Our training centre teaches motion control and needs a tabletop robot that trainees can program, drop, take apart and repair.
We want a 3D-printed servo humanoid robot that walks and gestures from stored poses. Our own workshop will build it.

1. Volume: 20 a year, with no money for tooling.
2. Movements: walk, turn on the spot, squat, wave and turn the head. A step must be able to stop at any point without a fall.
3. Each hand holds 50 g at arm's length.
4. It stands in a locker 420 mm high, 300 mm wide and 150 mm deep, with its arms hanging.
5. Mass with battery: 2.1 kg at most.
6. It uses the servos we stock. Case 40.4 x 20 mm, ear holes on 48 x 10 mm, 25-tooth shaft, 55 g. At 6 V they stall at 1.08 N m and 2.5 A, hold 0.36 N m steadily and turn at 350 degrees a second.
7. An 11.1 V battery gives 15 minutes of walking. It charges inside the robot from our 12.6 V, 0.8 A chargers, whose plugs are 5.5 x 2.1 mm with a grip up to 10 mm across.
8. Trainees load programs by micro-USB without opening the robot.
9. One switch stops every drive, and pressing it must not tip the robot. A jammed joint must not burn out its servo.
10. Any servo can be changed with hand tools and no soldering.
11. Use is indoors, on a flat dry table, at 15 to 30 °C.
12. Bought parts and material: about 450 euros a robot.

Our workshop has lathes, mills, a laser cutter, a press brake, a wood router, and filament, resin and nylon powder printers. Regular suppliers cover castings, mouldings, circuit boards, springs, cable and fasteners.

The designer's answer:

**What a 0.36 N m servo can carry**

The stocked servo decides the robot's size. Nineteen of them weigh 19 x 55 = 1,045 g. My first budget by link, with the battery, is 1,695 g. Counting every print and screw brings it to about 1,880 g, and I work the loads at that.

On one leg the robot weighs 1.88 x 9.81 = 18.4 N. Steady torque then allows a lever of 0.36 / 18.4 = 20 mm at the ankle, so the limbs must be short. I make the shin 50.5 mm and the thigh 47.5 mm between axes, and the robot 370 mm tall.

The worst case is hip roll. With an upright trunk, about 1.46 kg hangs some 46 mm to one side of the standing hip: 1.46 x 9.81 x 0.046 = 0.66 N m. That is nearly twice the steady rating. The stored step therefore leans the trunk 18 degrees over the standing leg and puts that arm out before the other foot lifts. I estimate that hip roll, knee and ankle pitch then hold 0.33 N m at most.

That leaves little room to grow. Scaled to the locker's 420 mm, the same mass would need 0.33 x 420 / 370 = 0.37 N m. At 2.1 kg the present size would need the same.

**Nineteen axes, and where they cross**

Five axes a leg would save two servos, but turning on the spot would then scrub the feet. I use six: hip yaw, roll and pitch, knee, ankle pitch and roll. Three an arm and one in the neck make 19.

Separate brackets for roll and pitch would put two floors between the servos. Instead, two open cradles share one 2.4 mm floor, so the axes pass 23 mm apart. The same crossed block serves one hip and, upside down, the opposite ankle. One U-link likewise serves a hip and the opposite shoulder. Both exist in two mirrored hands.

**Holding a limb on both sides of a servo**

A limb hung on the horn alone would load the servo's output bearing with every sideways force. At 14 joints the next link is a fork with 3.2 mm cheeks. One cheek holds the stock nylon arm horn in a shaped recess, which carries the torque. The recess has 0.25 mm of play for the printer's scatter, filled with epoxy so that there is no backlash.

The other cheek turns on a pivot. A plain printed boss would mean springing the fork over it. I use a separate 6.5 mm bush in a 6.8 mm hole, screwed on last. The fork must shift 3.45 mm to pass the spline, and the gap behind the cradle is 3.6 mm. The bush's sunk head keeps the cheek from spreading off.

Hip yaw, shoulder pitch and neck have no room for a second cheek. They hang on the shaft by a 20 mm aluminium disc with four M3 screws. In the step, about 1.45 kg acts some 30 mm to the side of the standing leg's yaw disc: 1.45 x 9.81 x 0.030 = 0.43 N m. Its two screw rows, 9.9 mm apart, then pull 0.43 / 0.0099 = 43 N a row.

**Feet that leave room for the ankle**

The sole is 79 x 116 mm, and its inner edge stands 11.5 mm from the robot's middle. The ankle roll axis is 28 mm up. At 20 degrees of roll the cradle's outer corner comes down to 5.6 mm above the table, which would strike a plain 12 mm foot. A well with a 1.6 mm floor leaves 4 mm. The two rims beside the well, 5.5 mm wide and 6 mm high, join toe to heel.

**Arms**

With 50 g in a level hand, the shoulder's pitch servo holds about 9.81 x (0.158 x 0.036 + 0.028 x 0.110 + 0.05 x 0.159) = 0.16 N m, under half the rating. The hand only has to hold, so it is a fixed hook in one piece with the forearm, and needs no servo.

**Keeping the battery cool, and feeding 19 servos**

The pack is 80 x 12 x 35 mm. The pelvis bay between the yaw servos is only 37 mm wide, so the pack goes on the front of the chest. A 1.6 mm bulkhead and 4.4 mm of air part it from the shoulder servos.

A step-down converter gives 6 V at 30 A, 50 A peak. All servos running take 19 x 0.9 = 17.1 A, and all stalled 47.5 A. Each channel has a resettable fuse that trips at 2.2 A, below a jammed servo's 2.5 A. The rocker switch on the right shoulder is pressed downward, above the right sole, so the push cannot tip the robot while it stands upright. It turns off a transistor in the battery's line.

The charging socket lies under a hole in the left shoulder. A right-angled adapter brings USB out through the back.

**Printing for strength along the load**

All 25 body prints and the 14 bushes are ABS from filament. Nylon powder would be more even in strength, but the cost aim speaks against it for this many pieces. PLA would soften sooner beside warm servos.

Filament is weak between layers, so most loaded pieces lie the way their load runs. U-links lie flat, so the layers run round their corners. Thighs are printed front down, with layers from cheek to cheek. Shins lie on their inner cheek, which leaves the bridge twisted across its layers. I make that bridge a 14 x 10.5 mm six-sided bar and print the shin solid. Cheeks and back plates are too thin for self-cut threads, so they get brass inserts.

**Leads**

Leg leads hang in loose loops, rise behind the pelvis and are tied to its back wall. Arm leads enter notches at the chest's rear seam, clear of the shoulder links, with a tie inside each. Every servo lead ends in a plug on one board. No lead ends on a cover.

**Order of assembly and service**

- Bed the horns in their forks and let the epoxy cure. Build legs and arms aside, with each shaft set to its home angle.
- Fit the yaw servos and close the pelvis. Screw the chest to it through the empty neck pocket.
- Fit the shoulder and neck servos, battery, board, controller and switch.
- Mount the U-links and head, then close the face, because the next parts hide their screws.
- Hang the limbs, plug in and tie the leads, and fit the back cover. Mate the battery and fit the front cover last.

The front cover's two bolts pass through clear holes in the back cover, so either comes off alone.

**Check against the brief**

1. Volume: no piece needs tooling. Printer hours for 39 prints a robot are to be tested.
2. Movements: the axes are there, and a step, squat, wave and head turn are stored. A turn on the spot must still be written; all five movements are to be tested. The fastest standing-knee move in the swing, 27 degrees in 0.4 s, needs 68 degrees a second. Stopping mid-step is to be tested: I estimate the centre of mass 13 mm inside the sole's edge, 9 mm as the leg flexes.
3. 50 g a hand: the arm carries it, 0.16 N m against 0.36. Whether the open hook keeps hold of it with the arm level is to be tested.
4. Locker, 420 x 300 x 150 mm: met. Height 370 mm. Width 264 mm with arms straight down, 281 mm at the stored 8 degrees. Depth about 130 mm over toes and lead loops.
5. Mass: met by reckoning, about 1.88 kg against 2.1.
6. Stocked servos: met at all 19 joints, with 0.3 mm round the case and pilots on 48 x 10 mm. The standing leg's 0.33 N m against 0.36, and the yaw servo's bearing under 0.43 N m of tipping, are to be tested.
7. Charging in place: met, by a 5.5 x 2.1 mm socket under a 10.5 mm hole for the 10 mm grip. Walking time: 0.85 Ah / 3 A = 17 minutes if a full pack is fully emptied, and the charging line's diode keeps it just short of full. 15 minutes take 0.75 Ah, 88 % of the pack, so to be tested; if the charge falls short, the pack must grow.
8. USB with the covers on: met, by a socket flush with the back cover.
9. One switch stops every drive: met, as all 19 draw on the line it cuts. Pressing it without tipping the robot: missed. The push is safe on an upright robot, but on one foot the trunk leans, and a press square to the switch points past the sole. The robot also goes limp, so a hand must hold it. Before release the stop must work without a push on the robot, and something must catch the robot when its drives go dead; both are to be tested on either foot and in a squat. The model still has only the shoulder switch, and nothing to catch the robot. Jam protection is to be tested: the fuse's trip time at 2.5 A against the time a stalled servo survives.
10. Servo change: met with hand tools and a servo tester, which sets the new shaft's home angle. Lead ties are cut and replaced. An ankle servo needs a 450 mm lead; a shorter one takes a plug-in extension.
11. Temperature: to be tested at 30 °C, with the converter under its vents.
12. Cost: not costed; the parts must be priced against the 450 euros before release. Filament printing, shared links and blocks, stocked servos and their stock horns serve it.

Weak spots still open:
- The servos have no brake, so the robot goes limp when switched off. The catch asked for under 9 must answer this.
- Five joints rest on the servo's own bearing. If it fails the test under 6, the hip yaws need a second one.
- Nothing senses balance. If the stored steps fall, a sensor must be added.
- Only the stored poses keep the legs off each other and the hands off hips and chest. The controller needs limits for trainees' own poses.
- Surviving a drop isn't shown. The height must be asked of the training centre, then cheeks, pivots and servo gears tested from it.

design.py (build123d, millimetres) builds the pieces and their assembly, and ends with product, the parts list, where each made piece names the folder of its shop programs. Its other words: bodies: what moves as one, the first standing still; joins: how the copies of a body hold; joints: a tree, each at 0 in the pose drawn; holds_by: the pair that keeps a setting, or hand, or load; cables: drawn only; order: each copy with the way it comes from, and how far; show: about six seconds of the product at work; yearly: how many are made in a year; spec: the ratings, loads, sizes and flows of such a product; drives: what moves each axis; tools: tool points with their payload; balances: it walks, flies, swims or balances. Part 1 of 3:

FILE: design.py
"""Printed tabletop humanoid with 19 servos. It faces -y; its left side is +x."""
import math
from collections import namedtuple
from functools import cache

from build123d import *


# Servo of the MG995 and MG996R kind. Its frame: z is the output axis, z = 0 the ears' underside, the lead leaves at +x.
CASE_L, CASE_W, CASE_DOWN, CASE_UP, SHAFT_IN = 40.4, 20, 26.7, 10, 10.1
EARS_L, EAR_T, EAR_HOLE, EAR_PITCH_L, EAR_PITCH_W, EAR_RIB_W, EAR_RIB_H = 53.6, 2.5, 4.4, 48, 10, 1.2, 1.5
COLLAR_D, COLLAR_TOP, LID_STEP, PANEL_END, PANEL_W, DIMPLE_AT, DIMPLE_D, PIP_AT, PIP_D = 13, 11.6, 1.6, -23.5, 17.4, -18, 1.8, -14, 0.8
SPLINE_D, SPLINE_ROOT, SPLINE_TEETH, SPLINE_TOP, SHAFT_FOOT, SHAFT_TAP = 5.9, 5.3, 25, 15.4, 8, 6
GROMMET_L, GROMMET_W, GROMMET_H, LEAD_W, LEAD_Z = 1.5, 5, 3, 3.9, -22.7
HOME_MID, HOME_LOW = 90, 30  # its angle when the limb is straight: for joints that go both ways, and for those that go mainly one way
CASE_MID = SHAFT_IN - CASE_L / 2
EAR_HOLES = [(CASE_MID + i * EAR_PITCH_L / 2, j * EAR_PITCH_W / 2) for i in (1, -1) for j in (1, -1)]

# Horns, in the servo's frame with the arm along +x
HORN_BARREL_D, HORN_FOOT, HORN_TOP, HORN_SEAT, HORN_WELL_D = 8.4, 12.1, 17.4, 16.6, 8
HORN_HUB_D, HORN_L, HORN_ROOT_W, HORN_TIP_W, HORN_TIP_R, HORN_BLEND, HORN_SCREW_AT, HORN_HOLE = 12.6, 13, 10, 5.6, 1.8, 6, 7.3, 2.1
DISC_D, DISC_T, DISC_HUB_D, DISC_PCD = 20, 2.5, 9, 14  # the stock 25-tooth aluminium disc with four M3 threads, where a link hangs on the shaft alone
DISC_SCREWS = [(DISC_PCD / 2 * math.cos(math.radians(a)), DISC_PCD / 2 * math.sin(math.radians(a))) for a in range(45, 360, 90)]

# Printed fits and screws
GAP, LEAD_IN, HORN_PLAY = 0.3, 0.4, 0.25  # a horn's play is the printer's whole scatter, so that it always seats
SCREW_D, SCREW_L, SCREW_HEAD, PILOT, PILOT_DEEP, CLEAR, HEAD_ROOM = 2.9, 9.5, 5.5, 2.4, 9, 3.3, 6.2
SMALL_D, SMALL_L, SMALL_PILOT, SMALL_DEEP, SMALL_CLEAR = 2.2, 6.5, 1.9, 6, 2.6
M3_D, M3_L, M3_HEAD, M3_HEAD_H = 3, 6, 5.6, 2.4  # the screws of shafts and discs
INSERT_THREAD, INSERT_D, INSERT_L = 2, 3, 3  # cheeks and back plates are too thin for a self-cut thread
ARM_SCREW_L, ARM_SCREW_HEAD, ARM_SCREW_RIM, PIVOT_SCREW_L, M2_HEAD, M2_HEAD_H = 5, 5, 0.5, 6, 4, 1.6
DISC_GRIP, DISC_BOSS_D = 3, 30  # the boss through which a disc is screwed on

# Cradle round a servo, in the servo's frame
END_WALL, FLOOR_T, PLATE_T, OPEN_SIDE, WINDOW_H = 2, 2.4, 3, 9.6, 10
POCKET_L, POCKET_W, EAR_ROOM = CASE_L + 2 * GAP, CASE_W + 2 * GAP, EARS_L + 2 * GAP
CRADLE_L, FLOOR_AT, PLATE_IN = EAR_ROOM + 2 * END_WALL, POCKET_W / 2 + FLOOR_T, CASE_DOWN + GAP
CRADLE_BACK, CRADLE_FAR = PLATE_IN + PLATE_T, CRADLE_L / 2 - CASE_MID
SKIN, POST_L, PIVOT_RIB, FLOOR_WINDOW, WINDOW_R = 1.6, 10.4, 14, 30, 6  # what is left where a piece is cored out
EAR_AT = (CRADLE_BACK - CASE_UP) / 2  # from the middle of a limb to its servo's ears

# Forks and their rear pivots
CHEEK_T, CHEEK_EDGE, FORK_OUT, SEAT_AT, PAD_D = 3.2, 0.5, 26.8, 12, 7
FORK_IN = FORK_OUT - CHEEK_T
BASE_T = FORK_OUT - EAR_AT - SEAT_AT
DISC_SEAT = HORN_SEAT + DISC_GRIP  # under the heads of a disc's screws
FORK_SHIFT = SPLINE_TOP - HORN_FOOT + GAP / 2  # a fork's horn passes the spline when it is pushed this far to the horn's side
BUSH_D, BUSH_BORE, BUSH_WELL, BUSH_GRIP, PIVOT_HOLE = 6.5, 2.4, 4.4, 3.1, 6.8  # the pin is a screwed bush, not a plain boss, so that a fork goes on unbent
BUSH_HEAD, BUSH_RIM = 1, 0.4  # a sunk head, so much larger in radius than the pin, keeps the cheek on it
BUSH_L = FORK_OUT + EAR_AT - CRADLE_BACK

# U-link of hips and shoulders
LINK_R, NOSE_BACK, LINK_H, LINK_SLANT, LINK_AHEAD, LINK_FILLET = 12.2, 3, 34, 8, 8, 2
LINK_OFFSET = LINK_H * math.tan(math.radians(LINK_SLANT))

# Legs
ROLL_X, ANKLE_Z, SHIN_L, THIGH_L = 36, 28, 50.5, 47.5
CROSS = POCKET_W + FLOOR_T  # between the roll and pitch axes of a crossed block
LEG_X, PITCH_Y = ROLL_X - CASE_MID, CASE_MID
ANKLE_PITCH_Z = ANKLE_Z + CROSS
KNEE_Z = ANKLE_PITCH_Z + SHIN_L
HIP_PITCH_Z = KNEE_Z + THIGH_L
HIP_Z = HIP_PITCH_Z + CROSS
THIGH_R, THIGH_SLANT, THIGH_HEEL, KNEE_SPACER, SEAM = 11.8, 33, -21, 15, 0.4
KEEL_H, BUTTRESS = 5, 4.5  # they tie the driven cheek to the knee's cradle
SHIN_R, SHIN_FRONT, SHIN_CALF, SHIN_CALF_R, SHIN_STEP = 9.8, -21.5, (25, -28), 20, ((-16, -31.5), (-9.8, -35))
KNEE_LEAD_IN = 1  # inside the tip of the shin's inner cheek, which the knee's cradle passes closely on its way in
BRIDGE_TOP, BRIDGE_T = -23.3, 4
BRIDGE_W, BRIDGE_DEEP = 14, 10.5  # behind its front face the bridge swells to a solid bar, which is stiff in torsion
FOOT_IN, FOOT_OUT, TOE, HEEL, FOOT_H, FOOT_R, FOOT_EDGE, SOLE_EDGE = -24.5, 54.5, -62, 54, 12, 8, 3.5, 1
RIM_H, WELL_R, LUG_TOE = 4.4, 2.5, 34
SOLE_T, RIM_W, FOOT_WALL, DECK_T, FOOT_RIBS, FOOT_RIB_T = 1.6, 5.5, 2, 1.2, 5, 0.9  # the well's rims are the beams from toe to heel

# Arms
SHOULDER_X, SHOULDER_Y, SHOULDER_Z, UPPER_ARM_L = 93, -6, 297, 51.5
ARM_Y, ARM_Z = SHOULDER_Y + LINK_AHEAD, SHOULDER_Z - LINK_OFFSET
FOREARM_R, FOREARM_L, FOREARM_STEP, FOREARM_WING, WRIST_IN, WRIST_OUT, WING_R, WRIST_R = 12.5, 69.5, -21.5, 23.5, -9.2, 9.8, 2.5, 4.5
HAND_W, HAND_H, HAND_T, HAND_R, HAND_TILT, FINGER_TIP = 28.5, 37.5, 4.2, 5.5, 3.5, -4.5
THUMB_L, THUMB_W, THUMB_R, FINGER_PITCH, FINGER_SLOT, SLOT_TOP, SLOT_END, TIP_R = 18, 13, 2, 18.5, 6.5, -7, 4.5, 6
WEB_X, WEB_Z, SPINE_X, SPINE_Z, SPINE_H = (9, 11), (-48, -24), -8.5, (-45, -4), 3  # stiffen the forearm

# Pelvis
PELVIS_W, PELVIS_Z, PELVIS_H, PELVIS_FACE, PELVIS_SEAM, PELVIS_EDGE = 88.6, HIP_Z + LINK_H + 4, 38.5, -27, -21, 2
PELVIS_BACK, PELVIS_WALL, PELVIS_FLOOR, POST_H = 31, 2.4, 2, 12
YAW_X, YAW_Y, YAW_EARS = ROLL_X - LINK_OFFSET, -LINK_AHEAD, HIP_Z + LINK_H + SEAT_AT
PELVIS_TOP, BAY_W = PELVIS_Z + PELVIS_H, 2 * (YAW_X - POCKET_W / 2 - PELVIS_WALL)
LUG_Y, LUG_END, LUG_W, LUG_H = -16, -11.5, 6, 7  # lugs of the pelvis cover
LUG_X = (BAY_W - LUG_W) / 2 - GAP
BAY_WINDOW, BAY_WINDOW_Y, POCKET_WINDOW, POCKET_WINDOW_AT = (30, 34), 9, (32, 20), (2, 17)
ROOF_WINDOW, ROOF_WINDOW_Y = (16, 36), 4  # over each servo, hidden by the chest
REAR_VENT, REAR_VENT_Z = (16, 11), 28
YAW_WAY, YAW_WAY_AT = (18, 7), (5, 26)  # for the leads of its servos
TIE_W, TIE_T, TIE_HEAD, TIE_X, TIE_Z = 2.5, 1, (5, 3.6, 4.7), 12.5, 19
WAIST_SCREWS = [(x, y) for x in (-6.5, 6.5) for y in (-6, 19)]
WAIST_GAP, WAIST_W, WAIST_GRIP, WAIST_RIB = 1.5, 40, 2.5, 8

# Chest; its own z = 0 is its underside
CHEST_Z = PELVIS_TOP + WAIST_GAP
CHEST_W, CHEST_H, COLLAR_H, COLLAR_W, COLLAR_FOOT_W, COLLAR_R, COLLAR_STEP, CHEST_R = 110, 68.5, 78.5, 50, 70, 8, 3, 4
CHEST_FACE, CHEST_SEAM, CHEST_REAR, CHEST_EDGE = -38, -22, 25, 10
CHEST_BACK, BACK_TAPER, CHEST_WALL, COVER_T, BULKHEAD_T = 38, 2.3, 1.6, 1.6, 1.6
SHOULDER_EARS = SHOULDER_X - LINK_H - SEAT_AT
SIDE_SLOTS, SIDE_SLOT_Y, SIDE_SLOT = (22.5, 34.5), 13.5, (8, 3.5)
ARM_WAY, ARM_WAY_Z = (4.5, 3.2), 14.5  # the arms' leads enter at the rear seam, outside the sweep of the shoulder links
BOSS_D, BOSS_GRIP, BOSS_R, SPIGOT_D, SPIGOT_H = 7, 2.4, 4.7, 5.6, 1.6
LOW_PILLAR, TOP_PILLAR, BOLT_D, BOLT_L, BOLT_HOLE = (48, 7), (18, 69), 3, 55, 3.6  # ISO 273 coarse
FRONT_BOLTS = [LOW_PILLAR, (-TOP_PILLAR[0], TOP_PILLAR[1])]  # two bolts from behind hold the front cover to the frame
BACK_SCREWS = [(-x, z) for x, z in FRONT_BOLTS]  # the other two pillars take the back cover's screws and the front cover's dowels
BACK_SEAT = CHEST_REAR + SPIGOT_H + GAP + BOSS_GRIP
DOWEL_D, DOWEL_L, DOWEL_OUT, DOWEL_HOLE = 3, 10, 4, 3.2
COVER_PLAY = 2 * GAP  # of the covers on the frame's dowels and spigots, which stand far apart
NUT_INSERT_D, NUT_INSERT_L = 4, 5.7
BATTERY, BATTERY_Z, BATTERY_PLAY, RIB_T = (80, 12, 35), 25, 1.5, 1.2  # a flat 850 mAh pack of 74 x 12 x 35 with its protection board at one end
STRAP_W, STRAP_T, FENCE_TOP = 20, 1, 32  # a strap holds the pack on the bulkhead, 2.4 short of the cover, which leaves it room to swell
XT30, XT30_L, XT30_PITCH, PACK_PLUG_X, PACK_PLUG_Z = (10.2, 5.2), 20, 5, -4, 55
PACK_PLUG_Y, PLUG_TIE_X = CHEST_SEAM - XT30[0] / 2, PACK_PLUG_X + XT30_L / 4
BATTERY_WAY, BATTERY_WAY_AT = (7, 13), (16.5, 54.5)
BAY_VENTS, BAY_VENT, BAY_VENT_PITCH, BAY_VENT_Y = 8, (6, 2), 9, -25.5  # under the front cover
LANE_X, LANE_PITCH, LANE_Y, LANES = -11, 2, 33.6, 12  # where the leads lie side by side under the back cover
VENT, VENT_PITCH, VENT_ROWS = (2, 13), 6, ((11, 0, 14), (11, 0, 56), (3, -41, 26), (3, -41, 42))  # slots in a row, and its middle; the short rows lie over the converter
SWITCH_X, SWITCH_Y, SWITCH_CUT = -43, 17.5, (13.7, 8.5)  # on the right shoulder, pressed downward
SWITCH_L, SWITCH_W, SWITCH_RIM, SWITCH_DEEP, SWITCH_TILT, SWITCH_TABS, TAB_W, TAB_L = 15, 10.5, 1.5, 10.5, 11, (0, -5), 2.8, 6

# Head; its own z = 0 is its underside, y = 0 the neck's axis
NECK_Y, HEAD_Z = -1.5, CHEST_Z + COLLAR_H + 3
HEAD_W, HEAD_H, HEAD_FACE, HEAD_SEAM, HEAD_NAPE, HEAD_PEAK, HEAD_R, FACE_EDGE = 50, 34.4, -13, -8, 19, 33, 4, 2
CROWN_W, CROWN_H, CROWN_R = 43, 4, 3
NAPE_H = 13
NAPE_T, FACE_T, TONGUE_L = 2.4, 1.6, 5
HEAD_WALL, CROWN_END, HATCH_W, HATCH_END, FACE_SCREW_X, FACE_SCREW_Z = 1.6, 22, 39, 19, 17, 9.5

# Boards, in the chest's x and z
PITCH, PIN, PIN_GRIP, PIN_HOLE, PIN_TAIL = 2.54, 0.64, 0.61, 1, 3
BOARD_Y, BOARD_T, BOARD_W, BOARD_LOW, BOARD_TOP, BOARD_R, NOTCH_W, NOTCH_Z = 9, 1.6, 88, 3.5, 64, 1.5, 29, 42.3
WING_X, CONVERTER_WING, CHARGE_WING = 52, (17, 52), (33, BOARD_TOP)
BOARD_POSTS, POST_D = [(s * 16, 26) for s in (-1, 1)], 5.2
BOARD_SCREWS, BOARD_HOLE = [(s * x, z) for s in (-1, 1) for x, z in ((40, 7.5), (37, 60))], 2.7
CHANNELS, HEADER_X, HEADER_Z, HEADER_BAR, HEADER_PIN, PLUG_H = 20, -24, 10, 2.5, 6, 14
MEGA_L, MEGA_W, MEGA_X, MEGA_Z, MEGA_ROW, SOCKET_H = 54, 38, 13, 23, 6.5 * PITCH, 8.5  # the Mega 2560 Pro Mini's strips are 13 pitches apart
MEGA_STRIPS = {"long": (21, 0, MEGA_ROW), "short": (16, -2.5 * PITCH, -MEGA_ROW)}  # pins a row, x and z from the controller's middle
CONVERTER, CONVERTER_AT, CONVERTER_FOOT = (15, 30.5, 15), (-42, 34.5), 1  # a point-of-load module that stands on one row of pins
CONVERTER_PINS, CONVERTER_PIN, CONVERTER_HOLE, CONVERTER_ROW = 11, 1, 1.3, 6  # the row lies so far outside its middle
CHOKE, CHOKE_PITCH = (11, 11), 14
XH, XH_AT, XH_PITCH, XH_HOLE = (7.4, 5.75, 9.8), (-37.4, 53.9), 2.5, 1  # the switch's JST XH plug, mated
JACK_AT, JACK_SLOT, JACK_WAY = (45, 51.3), (2.8, 1), 10.5  # the charging socket's rear terminal; the way lets a plug's grip into the left shoulder
PIGTAIL_AT, PIGTAIL_PITCH, PIGTAIL_HOLE = (17.5, 54), 6, 2.15  # the battery's lead
FUSE_AT, FUSE_PITCH, FUSE_HOLE, CAPS_AT, CAP_PITCH, CAP_HOLE = (24, 53.5), (3.4, 9.92), 1.8, [(x, HEADER_Z + 4.5 * PITCH) for x in (-6, 6)], 3.5, 0.8
USB_SHELL, USB_MOUTH, USB_DEEP, USB_OUT, ELBOW, ELBOW_OFF, USB_RIB, USB_PLAY = (7.5, 2.6), (6.9, 1.9), 4.5, 0.5, (8, 11), 1, 2, 0.1  # Micro-USB B, and an elbow that turns it to the back
USB_X, USB_Y = MEGA_X + MEGA_L / 2 + USB_OUT + ELBOW_OFF + ELBOW[0] / 2, BOARD_Y + 2 * BOARD_T + SOCKET_H + HEADER_BAR + USB_SHELL[1] / 2

# Charging socket, for a DC plug of 5.5 x 2.1
DC_SOCKET_PIN = 2.0  # centre pin
DC_SOCKET_MOUTH = 6.4  # opening for the plug
DC_SOCKET_WIDE = 9  # body width
DC_SOCKET_HIGH = 11  # height of the front block
DC_SOCKET_BLOCK = 3.5  # length of the front block
DC_SOCKET_LEN = 14.5  # body length
DC_SOCKET_FRONT = 13.7  # from the origin to the front face
DC_SOCKET_AXIS = 6.5  # the plug's axis above the board
DC_SOCKET_DEEP = 9.5  # depth that the plug enters
DC_SOCKET_SLEEVE = 6  # from the origin forward to the sleeve's terminal
DC_SOCKET_SIDE = [4.7, 3]  # the switch's terminal: sideways, forward
DC_SOCKET_TAB = [2.4, 0.4, 3.5]  # terminals: width, thickness, length below the board

POSE = {"right shoulder roll": 3, "left shoulder roll": 8, "left elbow": 1, "left hip yaw": -2, "right hip pitch": -2, "right knee": -4, "right ankle pitch": -2}

LOW = (Align.CENTER, Align.CENTER, Align.MIN)
HIGH = (Align.CENTER, Align.CENTER, Align.MAX)


# ---------------------------------------------------------------- features that several pieces share
def block(xs, ys, zs, mode=Mode.ADD):
    """A box between two values of each coordinate, in the part that is being built."""
    with Locations(tuple(sum(v) / 2 for v in (xs, ys, zs))):
        Box(*(abs(v[1] - v[0]) for v in (xs, ys, zs)), mode=mode)


def both(size, middle=0):
    return middle - size / 2, middle + size / 2


def facing(at, way):
    """A plane at a point, with its z the way given."""
    return Plane(origin=at, z_dir=way)


def across(y):
    """The plane of x and z at y; it extrudes toward -y."""
    return Plane.XZ.offset(-y)


@cache
def bore(d, deep):
    """A hole with a lead-in, from z = 0 down."""
    with BuildPart() as hole:
        Cylinder(d / 2, deep, align=HIGH)
        Cone(d / 2, d / 2 + LEAD_IN, LEAD_IN, align=HIGH)
    return hole.part


def drill(places, way, d, deep):
    """Holes that open toward way."""
    with Locations(*[facing(p, way) for p in places]):
        add(bore(d, deep), mode=Mode.SUBTRACT)


def mirrored(part):
    with BuildPart() as other:
        mirror(part, about=Plane.YZ)
    return other.part


def horn_outline(play=0):
    hub, root, tip, end = HORN_HUB_D / 2 + play, HORN_ROOT_W / 2 + play, HORN_TIP_W / 2 + play, HORN_L + play
    with BuildSketch() as outline:
        Circle(hub)
        Polygon((0, -root), (end, -tip), (end, tip), (0, root), align=None)
        fillet(corners(outline, (end, tip), (end, -tip)), HORN_TIP_R + play)
        fillet(corners(outline, (hub, hub), (hub, -hub)), HORN_BLEND - play)
    return outline.sketch


@cache
def horn_pocket():
    """What a horn needs in a cheek: recess, hole for its barrel, hole for its screw's insert. Epoxy fills the play, so that the flanks carry the torque without backlash."""
    mouth = FORK_OUT - EAR_AT
    with BuildPart() as pocket:
        extrude(Plane.XY.offset(SPLINE_TOP) * horn_outline(HORN_PLAY), amount=HORN_TOP - SPLINE_TOP)
        loft([Plane.XY.offset(mouth - GAP) * horn_outline(HORN_PLAY), Plane.XY.offset(mouth) * horn_outline(HORN_PLAY + GAP)], ruled=True)
        with Locations((0, 0, SPLINE_TOP)):
            add(bore(HORN_BARREL_D + 2 * HORN_PLAY, SPLINE_TOP - COLLAR_TOP))
            with Locations((HORN_SCREW_AT, 0)):
                Cylinder(INSERT_D / 2, SPLINE_TOP - CASE_UP, align=HIGH)
    return pocket.part


def horn_seat(plane):
    """A horn's seat in the part that is being built; the plane is the servo's, with x along the horn's arm."""
    rise = FORK_IN - EAR_AT - SEAT_AT
    with Locations(plane):
        with Locations((HORN_SCREW_AT, 0, SEAT_AT)):  # a boss for the insert inside the thin cheek
            Cone(PAD_D / 2, PAD_D / 2 + rise, rise, align=LOW)
        add(horn_pocket(), mode=Mode.SUBTRACT)


@cache
def disc_pocket():
    """What a disc needs: a recess toward the servo, with eight sides so that it prints lying, and holes for the five screws."""
    with BuildPart() as pocket:
        for z, play in ((SEAT_AT, HORN_PLAY + GAP), (SEAT_AT + GAP, HORN_PLAY), (HORN_SEAT, HORN_PLAY)):
            with BuildSketch(Plane.XY.offset(z)):
                RegularPolygon(DISC_D / 2 + play, 8, major_radius=False, rotation=180 / 8)
        loft(ruled=True)
        with Locations((0, 0, DISC_SEAT)):
            add(bore(HEAD_ROOM, DISC_GRIP))
            with Locations(*DISC_SCREWS):
                Cylinder(CLEAR / 2, DISC_GRIP, align=HIGH)
    return pocket.part


def disc_seat(plane, within):
    """A disc's seat in the part that is being built, under a boss that stays within a solid; the plane is the servo's."""
    with BuildPart(mode=Mode.PRIVATE) as boss:
        with Locations(plane.offset(SEAT_AT + BASE_T)):
            Cone(DISC_BOSS_D / 2, DISC_D / 2 + GAP, DISC_SEAT - SEAT_AT - BASE_T, align=LOW)
        add(within, mode=Mode.INTERSECT)
    add(boss.part)
    with Locations(plane):
        add(disc_pocket(), mode=Mode.SUBTRACT)


def headed_pin(d, length):
    """The outline of a pin with a sunk head at z = 0, to be revolved."""
    with BuildSketch(Plane.XZ) as outline:
        Polygon((0, 0), (0, -length), (d / 2, -length), (d / 2, -BUSH_RIM - BUSH_HEAD), (d / 2 + BUSH_HEAD, -BUSH_RIM), (d / 2 + BUSH_HEAD, 0), align=None)
    return outline.sketch


@cache
def pivot_hole():
    with BuildPart() as hole:
        revolve(headed_pin(PIVOT_HOLE, CHEEK_T), axis=Axis.Z)
    return hole.part


def fork_ends(plane):
    """The horn's seat in one cheek, and in the other the pivot's hole, countersunk for the bush's head."""
    horn_seat(plane)
    with Locations(facing(plane.origin - plane.z_dir * (FORK_OUT + EAR_AT), -plane.z_dir)):
        add(pivot_hole(), mode=Mode.SUBTRACT)


@cache
def cradle(floor, cored=True):
    """Floor, back plate, end walls and ear posts round a servo. floor: 1 or -1, the side of y that is closed."""
    far_wall, far_post = CASE_MID - EAR_ROOM / 2, CASE_MID - POCKET_L / 2
    with BuildPart() as holder:
        block(both(CRADLE_L, CASE_MID), (-floor * OPEN_SIDE, floor * FLOOR_AT), (-CRADLE_BACK, CASE_UP))
        room = (-floor * FLOOR_AT, floor * POCKET_W / 2)
        block(both(POCKET_L, CASE_MID), room, (-PLATE_IN, 0), Mode.SUBTRACT)
        block(both(EAR_ROOM, CASE_MID), room, (0, CASE_UP), Mode.SUBTRACT)
        block((0, CRADLE_L), room, (-PLATE_IN, WINDOW_H - PLATE_IN), Mode.SUBTRACT)  # window for the lead
        mouth = holder.edges().filter_by(Axis.Z).filter_by(lambda e: abs(e.center().Y + floor * OPEN_SIDE) < 0.01)
        chamfer(mouth.filter_by(lambda e: abs(e.center().X - CASE_MID) < POCKET_L / 2 + 0.01), LEAD_IN)
        if cored:  # the back plate is thick only in a rib under the pivot, and the far ear post is hollow behind its pilots
            for xs in ((far_post, -PIVOT_RIB / 2), (PIVOT_RIB / 2, CRADLE_L)):
                block(xs, room, (SKIN - CRADLE_BACK, -PLATE_IN), Mode.SUBTRACT)
            block((far_wall, far_post + LEAD_IN), (floor * (SKIN - OPEN_SIDE), room[1]), (SKIN - CRADLE_BACK, -POST_L), Mode.SUBTRACT)
        drill([(x, y, 0) for x, y in EAR_HOLES], (0, 0, 1), PILOT, PILOT_DEEP)
        with Locations((0, 0, -CRADLE_BACK)):
            Cylinder(INSERT_D / 2, PLATE_T, align=LOW, mode=Mode.SUBTRACT)
    return holder.part


@cache
def servo_pocket():
    """Room for a servo that goes into a wall along its shaft, with a channel through the ear post for its lead."""
    with BuildPart() as pocket:
        block(both(POCKET_L, CASE_MID), both(POCKET_W), (-PLATE_IN, 0))
        block(both(EAR_ROOM, CASE_MID), both(POCKET_W), (0, SEAT_AT))
        block((0, SHAFT_IN + GROMMET_L + GAP), both(GROMMET_W + 2 * GAP), (-PLATE_IN, 0))
        block((0, CASE_MID + EAR_ROOM / 2), both(LEAD_W + 2 * GAP), (-PLATE_IN, 0))
        with BuildSketch(Plane.XY.offset(-LEAD_IN)):
            with Locations((CASE_MID, 0)):
                Rectangle(POCKET_L, POCKET_W)
        with BuildSketch():
            with Locations((CASE_MID, 0)):
                Rectangle(POCKET_L + 2 * LEAD_IN, POCKET_W)
        loft()
        with Locations(*EAR_HOLES):
            add(bore(PILOT, PILOT_DEEP))
    return pocket.part


def roll_plane(lead, z=0):
    """A servo whose shaft points forward, in the middle of a limb."""
    return Plane(origin=(0, -EAR_AT, z), x_dir=lead, z_dir=(0, -1, 0))


def pitch_plane(lead, z=0):
    """A servo whose shaft points outward, in the middle of the left leg."""
    return Plane(origin=(EAR_AT, 0, z), x_dir=lead, z_dir=(1, 0, 0))


def tangent(point, centre, r, turn):
    """Where a line from a point touches a circle; turn, 1 or -1, chooses the side."""
    dx, dy = point[0] - centre[0], point[1] - centre[1]
    angle = math.atan2(dy, dx) + turn * math.acos(r / math.hypot(dx, dy))
    return centre[0] + r * math.cos(angle), centre[1] + r * math.sin(angle)


def corners(sketch, *points):
    return [sketch.vertices().sort_by_distance((*p, 0))[0] for p in points]


def cheeks(outline, plane, edge=CHEEK_EDGE):
    """A fork's two cheeks, one on each side of the plane, with their outer edges broken."""
    for s in (-1, 1):
        with BuildPart(mode=Mode.PRIVATE) as cheek:
            extrude(plane.offset(s * FORK_IN) * outline, amount=CHEEK_T, dir=plane.z_dir * s)
            if edge:
                chamfer(cheek.faces().sort_by(Axis((0, 0, 0), plane.z_dir * s))[-1].edges(), edge)
        add(cheek.part)


# ---------------------------------------------------------------- limbs
@cache
def make_link_a():
    """Left hip and right shoulder. The origin is on the roll axis; the cheeks run along z, the base is slanted."""
    slant = math.radians(LINK_SLANT)
    up = Vector(math.sin(slant), 0, math.cos(slant))
    base = Plane(origin=(0, 0, LINK_H / math.cos(slant)), x_dir=(0, 1, 0), z_dir=up)
    rise = LINK_R * math.tan(slant)
    with BuildPart() as link:
        with BuildSketch(Plane.XZ):
            with Locations((0, NOSE_BACK)):
                Circle(LINK_R)
            Polygon((-LINK_R, NOSE_BACK), (LINK_R, NOSE_BACK), (LINK_R, base.origin.Z - rise), (-LINK_R, base.origin.Z + rise), align=None)
        extrude(amount=FORK_OUT, both=True)
        chamfer([edge for face in link.faces().filter_by(Axis.Y) for edge in face.edges()], CHEEK_EDGE)
        blank = link.part
        with BuildSketch(Plane(origin=base.origin - up * BASE_T, x_dir=(0, 1, 0), z_dir=up.cross(Vector(0, 1, 0)) * -1)):
            RectangleRounded(2 * FORK_IN, 2 * LINK_H, LINK_FILLET, align=(Align.CENTER, Align.MAX))
        extrude(amount=LINK_H, both=True, mode=Mode.SUBTRACT)
        fork_ends(roll_plane((0, 0, 1)))
        disc_seat(Plane(origin=base.origin + up * SEAT_AT - Vector(0, LINK_AHEAD, 0), x_dir=(0, 1, 0), z_dir=-up), blank)
    return link.part


def make_link_b():
    """Right hip and left shoulder."""
    return mirrored(make_link_a())


@cache
def make_block_a():
    """Left hip and, turned over, right ankle: two cradles back to back. The origin is on the roll axis."""
    with BuildPart() as crossed:
        with Locations(roll_plane((-1, 0, 0))):
            add(cradle(1))
        with Locations(Pos(LEG_X - ROLL_X, PITCH_Y) * pitch_plane((0, -1, 0), -CROSS).location):
            add(cradle(-1))
        with BuildSketch(Plane.XY.offset(-CROSS / 2)):  # a window in the floor between the two servos
            with Locations((LEG_X - ROLL_X, 0)):
                RectangleRounded(FLOOR_WINDOW, FLOOR_WINDOW, WINDOW_R)
        extrude(amount=FLOOR_T, both=True, mode=Mode.SUBTRACT)
    return crossed.part


def make_block_b():
    """Right hip and, turned over, left ankle."""
    return mirrored(make_block_a())


@cache
def make_left_thigh():
    """The origin is on the hip's pitch axis."""
    knee, nose = pitch_plane((0, 1, 0), -THIGH_L), (0, -NOSE_BACK)
    front, top, low = -CRADLE_FAR, OPEN_SIDE - THIGH_L, -FLOOR_AT - THIGH_L
    slant = math.radians(THIGH_SLANT)
    with BuildSketch() as outline:
        with Locations(nose):
            Circle(THIGH_R)
        Polygon(tangent((front, top), nose, THIGH_R, -1), (front, top), (front, low), (THIGH_HEEL, low), (THIGH_HEEL, top), tangent((THIGH_HEEL, top), nose, THIGH_R, 1), align=None)
    with BuildPart() as thigh:
        with Locations(knee):
            add(cradle(-1, cored=False))
        cheeks(outline.sketch, Plane.YZ, edge=0)
        for s in (-1, 1):
            block((s * (CASE_UP + EAR_AT), s * FORK_IN), (front, front + KNEE_SPACER), (low, top))
        with BuildSketch(Plane.YZ):  # a keel under the ear room
            Polygon((front, low), (front + KNEE_SPACER, low - KEEL_H), (front + KNEE_SPACER, low), align=None)
        extrude(amount=FORK_IN)
        ears, wall = EAR_AT + EAR_T + EAR_RIB_H + GAP, front + END_WALL  # a buttress inside it, round the screws' heads
        block((ears, CASE_UP + EAR_AT), (wall, wall + BUTTRESS), (low, EAR_PITCH_W / 2 - THIGH_L))
        with Locations(*[Location((s * (CASE_UP + EAR_AT), front, -THIGH_L), (0, 0, 45)) for s in (-1, 1)]):
            Box(SEAM, SEAM, 2 * FLOOR_AT, mode=Mode.SUBTRACT)  # seams between cradle and cheeks
        fork_ends(pitch_plane((0, -math.sin(slant), -math.cos(slant))))
        with BuildSketch(knee.offset(EAR_T)):  # the driver's way to the front ear screws
            with Locations(*EAR_HOLES[2:]):
                Circle((HEAD_ROOM - GAP) / 2)
        extrude(amount=FORK_OUT, mode=Mode.SUBTRACT)
    return thigh.part


def make_right_thigh():
    return mirrored(make_left_thigh())


@cache
def make_left_shin():
    """The origin is on the knee's axis."""
    knee, ankle, calf = (0, 0), (0, -SHIN_L), SHIN_CALF
    with BuildSketch() as outline:
        with Locations(knee, ankle):
            Circle(SHIN_R)
        Polygon(tangent((SHIN_FRONT, BRIDGE_TOP), knee, SHIN_R, -1), (SHIN_FRONT, BRIDGE_TOP), (SHIN_FRONT, BRIDGE_TOP - BRIDGE_T), *SHIN_STEP,
                (-SHIN_R, -SHIN_L), tangent(calf, ankle, SHIN_R, -1), calf, tangent(calf, knee, SHIN_R, 1), align=None)
        fillet(corners(outline, calf), SHIN_CALF_R)
    with BuildPart() as shin:
        cheeks(outline.sketch, Plane.YZ)
        with BuildSketch(Plane.YZ):  # the bridge drives the inner cheek, and lies between the sweeps of the knee's cradle and the ankle's
            with Locations((SHIN_FRONT + BRIDGE_W / 2, BRIDGE_TOP - BRIDGE_T / 2)):
                y, z, ridge = BRIDGE_W / 2, BRIDGE_T / 2, BRIDGE_DEEP / 2
                Polygon((-y, z), (-y, -z), (0, -ridge), (y, -z), (y, z), (0, ridge), align=None)
        extrude(amount=FORK_IN, both=True)
        with BuildSketch(Plane.XZ):
            with Locations((-FORK_IN, SHIN_R)):
                RegularPolygon(KNEE_LEAD_IN, 4)
        extrude(amount=SHIN_R, both=True, mode=Mode.SUBTRACT)
        fork_ends(pitch_plane((0, 0, -1)))
        fork_ends(pitch_plane((0, 0, 1), -SHIN_L))
    return shin.part


def make_right_shin():
    return mirrored(make_left_shin())


@cache
def make_left_foot():
    """The origin is on the ankle's roll axis."""
    nose, deck = (0, -NOSE_BACK), FOOT_H - ANKLE_Z
    with BuildSketch() as lug:
        with Locations(nose):
            Circle(LINK_R)
        Polygon((-LINK_R, -NOSE_BACK), (-LINK_R, deck - FOOT_EDGE), (LUG_TOE, deck - FOOT_EDGE), (LUG_TOE, deck), tangent((LUG_TOE, deck), nose, LINK_R, 1), align=None)
    sole, width, length = Plane(origin=((FOOT_IN + FOOT_OUT) / 2, (TOE + HEEL) / 2, -ANKLE_Z)), FOOT_OUT - FOOT_IN, HEEL - TOE
    with BuildPart() as cells:  # toe and heel are hollow underneath, with ribs that the deck bridges
        with BuildSketch(sole):
            RectangleRounded(width - 2 * FOOT_WALL, length - 2 * FOOT_WALL, FOOT_R - FOOT_WALL)
        extrude(amount=FOOT_H - DECK_T)
        chamfer(cells.faces().sort_by(Axis.Z)[-1].edges(), DECK_T)
        block((FOOT_IN, FOOT_OUT), both(2 * FORK_OUT), (-ANKLE_Z, deck), Mode.SUBTRACT)
        with Locations(sole), GridLocations((width - 2 * FOOT_WALL) / (FOOT_RIBS + 1), 0, FOOT_RIBS, 1):
            Box(FOOT_RIB_T, length, FOOT_H, align=LOW, mode=Mode.SUBTRACT)
    with BuildPart() as foot:
        with BuildSketch(sole):
            RectangleRounded(width, length, FOOT_R)
        extrude(amount=FOOT_H)
        fillet(foot.faces().sort_by(Axis.Z)[-1].edges(), FOOT_EDGE)
        chamfer(foot.faces().sort_by(Axis.Z)[0].edges(), SOLE_EDGE)
        with BuildSketch(Plane.YZ.offset(FOOT_IN)) as well:  # the well in which the ankle rocks, with rounded lips
            with Locations((0, SOLE_T + RIM_H - ANKLE_Z)):
                Rectangle(2 * FORK_IN, FOOT_H, align=(Align.CENTER, Align.MIN))
            with Locations((0, deck)):
                Rectangle(length, FOOT_H, align=(Align.CENTER, Align.MIN))
            fillet(well.vertices().filter_by(lambda v: abs(abs(v.X) - FORK_IN) < 0.01), WELL_R)
        extrude(amount=width, mode=Mode.SUBTRACT)
        with BuildSketch(Plane.YZ.offset(FOOT_IN + RIM_W)):
            with Locations((0, SOLE_T - ANKLE_Z)):
                RectangleRounded(2 * FORK_IN, FOOT_H, WELL_R, align=(Align.CENTER, Align.MIN))
        extrude(amount=width - 2 * RIM_W, mode=Mode.SUBTRACT)
        add(cells.part, mode=Mode.SUBTRACT)
        cheeks(lug.sketch, Plane.XZ)
        fork_ends(roll_plane((0, 0, -1)))
    return foot.part


def make_right_foot():
    return mirrored(make_left_foot())


@cache
def make_left_upper_arm():
    """Two cradles in a T. The origin is on the shoulder's roll axis."""
    with BuildPart() as arm:
        with Locations(roll_plane((0, 0, 1)), roll_plane((-1, 0, 0), -UPPER_ARM_L)):
            add(cradle(-1))
            with Locations((CASE_MID, -POCKET_W / 2, -PLATE_IN)):  # an arm's light load leaves the floors thin under the servos
                Box(POCKET_L, 2 * (FLOOR_T - SKIN), PLATE_IN + CASE_UP - SKIN, align=LOW, mode=Mode.SUBTRACT)
    return arm.part


def make_right_upper_arm():
    return mirrored(make_left_upper_arm())


@cache
def hand():
    """A hook of four fingers and a thumb. The origin is at the wrist."""
    outer = WRIST_IN + HAND_W
    with BuildPart() as hook:
        with BuildSketch(Plane.XZ) as profile:
            with Locations((WRIST_IN, 0)):
                Rectangle(HAND_W, HAND_H, align=(Align.MIN, Align.MAX))
            fillet(profile.vertices().group_by(Axis.X)[-1], HAND_R)
            fillet(corners(profile, (WRIST_IN, 0)), HAND_T / 2)
            with Locations((outer - HAND_T, -HAND_T)):
                RectangleRounded(2 * HAND_W, HAND_H - 2 * HAND_T, HAND_R - 1.5, align=(Align.MAX, Align.MAX), mode=Mode.SUBTRACT)
            with Locations((FINGER_TIP, -HAND_H)):
                Rectangle(HAND_W, HAND_H / 2, align=(Align.MAX, Align.MIN), mode=Mode.SUBTRACT)
        extrude(amount=FORK_OUT, both=True)
        fillet(hook.edges().filter_by(Axis.Z).group_by(Axis.Z)[0], TIP_R)
        block((WRIST_IN, WRIST_IN + HAND_T), (-FORK_OUT, THUMB_W - FORK_OUT), (-THUMB_L, -HAND_T))
        fillet(hook.edges().filter_by(Axis.Y).sort_by_distance((WRIST_IN + HAND_T, THUMB_W / 2 - FORK_OUT, -HAND_T))[0], THUMB_R)
        for k in (-1, 0, 1):
            block((SLOT_END, outer), both(FINGER_SLOT, k * FINGER_PITCH), (-HAND_H, SLOT_TOP), Mode.SUBTRACT)
    return hook.part


@cache
def make_left_forearm():
    """Fork and hand in one. The origin is on the elbow's axis."""
    wing, step, wrists = (FOREARM_WING, FOREARM_STEP), (FOREARM_R, FOREARM_STEP), [(WRIST_IN, -FOREARM_L), (WRIST_OUT, -FOREARM_L)]
    with BuildSketch() as outline:
        with Locations((0, -NOSE_BACK)):
            Circle(FOREARM_R)
        Polygon((-FOREARM_R, -NOSE_BACK), *wrists, wing, step, (FOREARM_R, -NOSE_BACK), align=None)
        fillet(corners(outline, wing, step), WING_R)
        fillet(corners(outline, *wrists), WRIST_R)
        with Locations(((WRIST_IN + WRIST_OUT) / 2, -FOREARM_L)):
            Rectangle(WRIST_OUT - WRIST_IN - 2 * WRIST_R + 1, HAND_T)
    with BuildPart() as forearm:
        cheeks(outline.sketch, Plane.XZ)
        with Locations(Location((0, 0, -FOREARM_L), (0, HAND_TILT, 0))):
            add(hand())
        block(WEB_X, both(2 * FORK_IN), WEB_Z)  # a web ties the cheeks together
        with BuildSketch(across(SPINE_H - FORK_IN)):  # a spine leads from it to the horn, past the servo's collar
            with Locations((SPINE_X, SPINE_Z[0])):
                Rectangle(WEB_X[1] - SPINE_X, SPINE_Z[1] - SPINE_Z[0], align=(Align.MIN, Align.MIN))
            Circle(HORN_SCREW_AT, mode=Mode.SUBTRACT)
        extrude(amount=SPINE_H)
        fork_ends(roll_plane((0, 0, -1)))
    return forearm.part


def make_right_forearm():
    return mirrored(make_left_forearm())


def make_pivot_bush():
    """It stands on the cradle's back plate at z = 0."""
    with BuildPart() as bush:
        revolve(Pos(0, 0, BUSH_L) * headed_pin(BUSH_D, BUSH_L), axis=Axis.Z)
        chamfer(bush.edges().sort_by(Axis.Z)[0], GAP)
        with Locations((0, 0, BUSH_L)):
            CounterBoreHole(BUSH_BORE / 2, BUSH_WELL / 2, BUSH_L - BUSH_GRIP)
    return bush.part


# ---------------------------------------------------------------- pelvis
def yaw_plane(s):
    return Plane(origin=(s * YAW_X, YAW_Y, YAW_EARS - PELVIS_Z), x_dir=(0, -1, 0), z_dir=(0, 0, -1))


def make_pelvis_box():
    """Two servo pockets that open downward, and between them a bay that opens forward. z = 0 is its underside."""
    ears, ceiling, back = YAW_EARS - PELVIS_Z, PELVIS_H - PELVIS_WALL, PELVIS_BACK - PELVIS_FLOOR
    nose, case_front = YAW_Y - CASE_MID - EAR_ROOM / 2, YAW_Y - SHAFT_IN - GAP
    with BuildPart() as box:
        block(both(PELVIS_W), (PELVIS_SEAM, PELVIS_BACK), (0, PELVIS_H))
        chamfer(box.faces().sort_by(Axis.Y)[-1].edges(), LEAD_IN)
        block(both(BAY_W), (PELVIS_SEAM, back), (PELVIS_FLOOR, ceiling), Mode.SUBTRACT)
        for s in (-1, 1):
            block(both(POCKET_W, s * YAW_X), (nose, PELVIS_SEAM), (ears, ears + POST_H))  # front ear post, inside the cover
            block((0, s * (YAW_X + POCKET_W / 2)), (PELVIS_SEAM, case_front + 1), (ears + POST_H, ceiling), Mode.SUBTRACT)  # way of the lead
            block(both(POCKET_W, s * YAW_X), (YAW_Y, back), (ears + POST_H, ceiling), Mode.SUBTRACT)  # hollow over the rear ear post
            block(both(BOSS_D, s * WAIST_SCREWS[-1][0]), (WAIST_SCREWS[0][1] - BOSS_D / 2, back), (PELVIS_H - WAIST_RIB, ceiling))
            with Locations(yaw_plane(s)):
                add(servo_pocket(), mode=Mode.SUBTRACT)
        drill([(x, y, PELVIS_H) for x, y in WAIST_SCREWS], (0, 0, 1), PILOT, WAIST_RIB)
        with Locations((-LUG_X, LUG_Y), (LUG_X, LUG_Y)):
            Cylinder(SMALL_CLEAR / 2, PELVIS_FLOOR, align=LOW, mode=Mode.SUBTRACT)
        with BuildSketch():  # the way to the tie
            with Locations((0, BAY_WINDOW_Y)):
                RectangleRounded(*BAY_WINDOW, BOSS_D)
        extrude(amount=PELVIS_FLOOR, mode=Mode.SUBTRACT)
        with BuildSketch(Plane.YZ):  # windows lighten the walls between bay and servos
            with Locations(POCKET_WINDOW_AT):
                SlotOverall(*POCKET_WINDOW)
        extrude(amount=YAW_X, both=True, mode=Mode.SUBTRACT)
        with BuildSketch(Plane.XY.offset(PELVIS_H)):  # windows lighten the roof and let the servos' heat out
            with Locations((-YAW_X, ROOF_WINDOW_Y), (YAW_X, ROOF_WINDOW_Y)):
                SlotOverall(ROOF_WINDOW[1], ROOF_WINDOW[0], rotation=90)
        extrude(amount=-POST_H, mode=Mode.SUBTRACT)
        with BuildSketch(across(PELVIS_BACK)):
            with Locations(YAW_WAY_AT):
                RectangleRounded(*YAW_WAY, 2)
            with Locations((-YAW_X, REAR_VENT_Z), (YAW_X, REAR_VENT_Z)):  # they air the servos
                RectangleRounded(*REAR_VENT, 2)
            with Locations((-TIE_X, TIE_Z), (TIE_X, TIE_Z)):  # for the tie round the legs' leads
                Rectangle(TIE_T + 1, TIE_W + 1)
        extrude(amount=PELVIS_FLOOR, mode=Mode.SUBTRACT)
    return box.part


def make_pelvis_cover():
    inside = YAW_Y - CASE_MID - EAR_ROOM / 2 - GAP
    with BuildPart() as cover:
        block(both(PELVIS_W), (PELVIS_FACE, PELVIS_SEAM), (0, PELVIS_H))
        fillet(cover.faces().sort_by(Axis.Y)[0].edges(), PELVIS_EDGE)
        block(both(PELVIS_W - 2 * COVER_T), (inside, PELVIS_SEAM), (COVER_T, PELVIS_H - COVER_T), Mode.SUBTRACT)
        for s in (-1, 1):  # the lugs locate the cover in the bay
            block(both(LUG_W, s * LUG_X), (inside, LUG_END), (PELVIS_FLOOR, PELVIS_FLOOR + LUG_H))
        chamfer(cover.edges().group_by(Axis.Y)[-1], LEAD_IN)
        drill([(s * LUG_X, LUG_Y, PELVIS_FLOOR) for s in (-1, 1)], (0, 0, -1), SMALL_PILOT, LUG_H)
    return cover.part


# ---------------------------------------------------------------- chest
def chest_outline(inset=0, step=COLLAR_STEP, sharp=False):
    """The chest seen from the front, drawn in by inset. step: how much narrower the collar is than the front cover's. sharp: without outside radii."""
    slope = math.atan2(COLLAR_H - CHEST_H, (COLLAR_FOOT_W - COLLAR_W) / 2)
    side, slide = CHEST_W / 2 - inset, step + inset * math.tan(slope / 2)
    half = [(side, inset), (side, CHEST_H - inset), (COLLAR_FOOT_W / 2 - slide, CHEST_H - inset), (COLLAR_W / 2 - slide, COLLAR_H - inset)]
    pair = lambda k: (half[k], (-half[k][0], half[k][1]))
    with BuildSketch() as outline:
        Polygon(*half, *[(-x, z) for x, z in reversed(half)], align=None)
        fillet(corners(outline, *pair(2)), COLLAR_R + inset)
        if not sharp:
            fillet(corners(outline, *pair(0), *pair(1), *pair(3)), max(CHEST_R - inset, 1))
    return outline.sketch


def shoulder_plane(s):
    return Plane(origin=(s * SHOULDER_EARS, SHOULDER_Y, SHOULDER_Z - CHEST_Z), x_dir=(0, 0, 1), z_dir=(s, 0, 0))


NECK_PLANE = Plane(origin=(0, NECK_Y, HEAD_Z - SEAT_AT - CHEST_Z), x_dir=(0, -1, 0), z_dir=(0, 0, 1))


def bracket(x, y, zs):
    """A shelf inside the chest's side wall that reaches to x and faces backward at y; it slopes at 45 degrees underneath."""
    wall = math.copysign(CHEST_W / 2 - CHEST_WALL, x)
    with BuildSketch(Plane.XY.offset(zs[0])) as outline:
        Polygon((wall, y), (x, y), (x, y - 1), (wall, y - 1 - abs(wall - x)), align=None)
    extrude(outline.sketch, amount=zs[1] - zs[0], dir=(0, 0, 1))

def make_chest_frame():
    """A tub that opens backward, with a servo pocket in each side and one in the collar. Its bulkhead and 4.4 of air lie between the battery and the shoulders' servos."""
    inner, post_x, post_y = CHEST_SEAM + BULKHEAD_T, SHOULDER_EARS - PILOT_DEEP - 1, SHOULDER_Y + CASE_W / 2
    servo_low, servo_top = both(POCKET_L, SHOULDER_Z - CHEST_Z + CASE_MID)
    neck, neck_end = NECK_PLANE.origin.Z, NECK_Y - CASE_MID + EAR_ROOM / 2
    with BuildPart() as frame:
        extrude(across(inner) * chest_outline(step=0), amount=BULKHEAD_T)
        extrude(across(CHEST_REAR) * chest_outline(), amount=CHEST_REAR - inner)
        extrude(across(CHEST_REAR) * chest_outline(CHEST_WALL), amount=CHEST_REAR - inner, mode=Mode.SUBTRACT)
        block(both(WAIST_W), (CHEST_SEAM, CHEST_REAR), (-WAIST_GAP, 0))
        wall = CHEST_W / 2 - CHEST_WALL
        for s in (-1, 1):  # ear posts, and pillars for the covers
            for zs in ((LOW_PILLAR[1], servo_low), (servo_top, CHEST_H - CHEST_WALL)):
                block((s * post_x, s * wall), (inner, post_y), zs)
            block((s * (LOW_PILLAR[0] - BOSS_D / 2), s * wall), (inner, CHEST_REAR), (CHEST_WALL, LOW_PILLAR[1] + BOSS_D / 2))
            block((s * FLOOR_AT, s * (TOP_PILLAR[0] + BOSS_D / 2)), (inner, CHEST_REAR), both(BOSS_D, TOP_PILLAR[1]))
        with BuildSketch(across(BOARD_Y)):  # posts for the board's screws, and two that back it under its plugs
            with Locations(*BOARD_SCREWS, *BOARD_POSTS):
                Circle(POST_D / 2)
        extrude(amount=BOARD_Y - inner)
        for s in (-1, 1):  # two ribs take the push of a USB plug
            bracket(BOARD_W / 2 + 2 * GAP, USB_Y - ELBOW[0] / 2 - USB_PLAY, both(USB_RIB, MEGA_Z + s * (ELBOW[1] - USB_RIB) / 2))
        block(both(2 * FLOOR_AT), (inner, CHEST_REAR), (neck - POST_H + 2, COLLAR_H - CHEST_WALL))  # neck cradle
        block(both(2 * FLOOR_AT), (CHEST_REAR, neck_end), (neck - POST_H + 2, neck))
        with Locations(shoulder_plane(-1), shoulder_plane(1), NECK_PLANE):
            add(servo_pocket(), mode=Mode.SUBTRACT)
        for x, z in FRONT_BOLTS:  # square ways, which print true over this length
            block(both(BOLT_HOLE, x), (CHEST_SEAM, CHEST_REAR), both(BOLT_HOLE, z), Mode.SUBTRACT)
        with BuildSketch(across(CHEST_REAR + SPIGOT_H)):  # spigots for the back cover
            with Locations(*BACK_SCREWS):
                Circle(SPIGOT_D / 2)
        extrude(amount=SPIGOT_H)
        drill([(x, CHEST_REAR + SPIGOT_H, z) for x, z in BACK_SCREWS], (0, 1, 0), PILOT, PILOT_DEEP)
        drill([(x, CHEST_SEAM, z) for x, z in BACK_SCREWS], (0, -1, 0), DOWEL_HOLE, DOWEL_L - DOWEL_OUT)
        drill([(x, BOARD_Y, z) for x, z in BOARD_SCREWS], (0, 1, 0), SMALL_PILOT, SMALL_DEEP)
        with BuildSketch(across(inner)):
            with Locations(*[(s * BATTERY_WAY_AT[0], BATTERY_WAY_AT[1]) for s in (-1, 1)]):  # the battery's plug passes one window, and both air its bay
                RectangleRounded(*BATTERY_WAY, 1)
            with Locations((0, BATTERY_Z)), GridLocations(0, BATTERY[2] + STRAP_T, 1, 2):  # slots for the battery's strap
                Rectangle(STRAP_W + 1, STRAP_T + 1)
            with Locations((PLUG_TIE_X, PACK_PLUG_Z)), GridLocations(0, XT30[1] + TIE_T, 1, 2):  # and for the tie round its plug
                Rectangle(TIE_W + 1, TIE_T + 1)
        extrude(amount=BULKHEAD_T, mode=Mode.SUBTRACT)
        with Locations(*[(x, y, CHEST_WALL) for x, y in WAIST_SCREWS]):
            CounterBoreHole(CLEAR / 2, HEAD_ROOM / 2, CHEST_WALL + WAIST_GAP - WAIST_GRIP, CHEST_WALL + WAIST_GAP)
        for z in SIDE_SLOTS:
            block(both(CHEST_W), both(SIDE_SLOT[0], SIDE_SLOT_Y), both(SIDE_SLOT[1], z), Mode.SUBTRACT)
        block(both(CHEST_W), (CHEST_REAR - ARM_WAY[0], CHEST_REAR), both(ARM_WAY[1], ARM_WAY_Z), Mode.SUBTRACT)
        block(both(SWITCH_CUT[0], SWITCH_X), both(SWITCH_CUT[1], SWITCH_Y), (CHEST_H - CHEST_WALL, CHEST_H), Mode.SUBTRACT)  # cut-out of a 15 x 10.5 rocker switch
        drill([(JACK_AT[0], BOARD_Y + BOARD_T + DC_SOCKET_AXIS, CHEST_H)], (0, 0, 1), JACK_WAY, CHEST_WALL)  # over the charging socket
    return frame.part


def chest_dome(inset):
    """The front cover's body, drawn in by inset."""
    with BuildPart() as dome:
        extrude(across(CHEST_SEAM) * chest_outline(inset, step=0, sharp=True), amount=CHEST_SEAM - CHEST_FACE - inset)
        fillet(dome.faces().sort_by(Axis.Y)[0].edges(), CHEST_EDGE - inset)
        sides = dome.edges().filter_by(Axis.Y)
        fillet(sides.group_by(Axis.X)[0] + sides.group_by(Axis.X)[-1] + sides.group_by(Axis.Z)[-1], CHEST_R - inset)  # the blends run on along the mitres
    return dome.part


def bosses():
    """The bosses over the frame's pillars, in both covers; the lower ones fill the corners, the upper ones hang from the collar."""
    with BuildSketch() as outline:
        with Locations(*[(s * (LOW_PILLAR[0] + BOSS_R), LOW_PILLAR[1] - BOSS_R) for s in (-1, 1)]):
            RectangleRounded(4 * BOSS_R, 4 * BOSS_R, BOSS_R)
        with Locations(*[(s * TOP_PILLAR[0], TOP_PILLAR[1] + BOSS_R) for s in (-1, 1)]):
            SlotOverall(4 * BOSS_R, 2 * BOSS_R, rotation=90)
    return outline.sketch


def make_chest_cover():
    """It carries nothing, and its fence stands clear of the battery, so that it comes off and goes on by its dowels alone."""
    depth, end, top = CHEST_SEAM - CHEST_FACE, BATTERY[0] / 2 + BATTERY_PLAY, BATTERY_Z + BATTERY[2] / 2 + STRAP_T + BATTERY_PLAY
    with BuildPart() as hollow:
        add(chest_dome(COVER_T))
        extrude(across(CHEST_SEAM) * bosses(), amount=depth, mode=Mode.SUBTRACT)
        for xs, zs in (((-end - RIB_T, -end), (0, FENCE_TOP)), ((end, end + RIB_T), (0, top)), ((-end, end + RIB_T), (top, top + RIB_T))):
            block(xs, (CHEST_FACE, CHEST_SEAM), zs, Mode.SUBTRACT)  # the fence leads a fall past the battery to the bulkhead; it is open for the leads
    with BuildPart() as cover:
        add(chest_dome(0))
        add(hollow.part, mode=Mode.SUBTRACT)
        drill([(x, CHEST_SEAM, z) for x, z in FRONT_BOLTS], (0, 1, 0), NUT_INSERT_D, BOLT_L - CHEST_REAR + CHEST_SEAM + 1)
        drill([(x, CHEST_SEAM, z) for x, z in BACK_SCREWS], (0, 1, 0), DOWEL_D + COVER_PLAY, DOWEL_OUT + 1)
        with BuildSketch():  # vents
            with Locations((0, BAY_VENT_Y)), GridLocations(BAY_VENT_PITCH, 0, BAY_VENTS, 1):
                Rectangle(*BAY_VENT)
        extrude(amount=COVER_T, mode=Mode.SUBTRACT)
    return cover.part


def make_back_cover():
    """A bare lid: no lead ends on it, and in a backward fall its walls and bosses stand on the frame."""
    inside = CHEST_BACK - COVER_T
    with BuildPart() as hollow:
        loft([across(CHEST_REAR) * chest_outline(COVER_T), across(inside) * chest_outline(COVER_T + BACK_TAPER * (inside - CHEST_REAR) / (CHEST_BACK - CHEST_REAR))], ruled=True)
        extrude(across(CHEST_BACK) * bosses(), amount=CHEST_BACK - CHEST_REAR, mode=Mode.SUBTRACT)
    with BuildPart() as cover:
        loft([across(CHEST_REAR) * chest_outline(), across(CHEST_BACK) * chest_outline(BACK_TAPER)], ruled=True)
        add(hollow.part, mode=Mode.SUBTRACT)
        drill([(x, CHEST_BACK, z) for x, z in FRONT_BOLTS], (0, 1, 0), HEAD_ROOM, CHEST_BACK - CHEST_REAR)  # the front cover's bolts pass clear
        drill([(x, CHEST_REAR, z) for x, z in BACK_SCREWS], (0, -1, 0), SPIGOT_D + COVER_PLAY, SPIGOT_H + GAP)
        with Locations(*[facing((x, CHEST_BACK, z), (0, 1, 0)) for x, z in BACK_SCREWS]):
            CounterBoreHole(BOLT_HOLE / 2, HEAD_ROOM / 2, CHEST_BACK - BACK_SEAT)
        block(both(POCKET_W), (CHEST_REAR, NECK_Y - CASE_MID + POCKET_L / 2), (CHEST_H, COLLAR_H), Mode.SUBTRACT)  # round the neck's servo
        block((LANE_X - LANE_PITCH, LANE_X + LANES * LANE_PITCH), (CHEST_REAR, inside), (0, 3 * COVER_T), Mode.SUBTRACT)  # notch for the legs' leads
        with BuildSketch(across(CHEST_BACK)):
            with Locations((USB_X, MEGA_Z)):  # for the shell of a Micro-USB B socket, which ends flush
                Rectangle(USB_SHELL[1] + 2 * GAP, USB_SHELL[0] + 2 * GAP)
            for count, x, z in VENT_ROWS:
                with Locations((x, z)), GridLocations(VENT_PITCH, 0, count, 1):
                    SlotOverall(VENT[1], VENT[0], rotation=90)
        extrude(amount=COVER_T, mode=Mode.SUBTRACT)
    return cover.part


# ---------------------------------------------------------------- head
def head_profile(inset):
    """The shell seen from the side: upright at the nape, and swept back to a peak."""
    nape, peak, low, top = HEAD_NAPE - inset, HEAD_PEAK - 2 * inset, BASE_T if inset else 0, HEAD_H - inset
    with BuildSketch() as profile:
        with BuildLine():
            Polyline((peak, top), (HEAD_SEAM, top), (HEAD_SEAM, low), (nape, low), (nape, NAPE_H))
            RadiusArc((nape, NAPE_H), (peak, top), 2 * HEAD_H)
        make_face()
        fillet(corners(profile, (peak, top)), 1)
    return profile.sketch


def make_head_shell():
    with BuildPart() as shell:
        extrude(Plane.YZ * head_profile(0), amount=HEAD_W / 2, both=True)
        with BuildSketch(across(HEAD_PEAK)):
            RectangleRounded(HEAD_W, HEAD_H, HEAD_R, align=(Align.CENTER, Align.MIN))
        extrude(amount=HEAD_PEAK - HEAD_SEAM, mode=Mode.INTERSECT)
        blank = shell.part
        extrude(Plane.YZ * head_profile(NAPE_T), amount=HEAD_W / 2 - HEAD_WALL, both=True, mode=Mode.SUBTRACT)
        for s in (-1, 1):  # the floor is thin beside the disc's boss
            block((s * DISC_BOSS_D / 2, s * (HEAD_W / 2 - NAPE_T)), (HEAD_SEAM, HEAD_NAPE - NAPE_T), (NAPE_T, BASE_T), Mode.SUBTRACT)
        block(both(HATCH_W), (HEAD_SEAM, HATCH_END), (HEAD_H / 2, HEAD_H), Mode.SUBTRACT)  # the driver's way to the horn, under the crown
        disc_seat(Plane(origin=(0, 0, -SEAT_AT), x_dir=(0, 1, 0), z_dir=(0, 0, 1)), blank)
        with Locations(*[facing((s * FACE_SCREW_X, HEAD_NAPE, FACE_SCREW_Z), (0, 1, 0)) for s in (-1, 1)]):
            Hole(CLEAR / 2, NAPE_T + 1)
    return shell.part
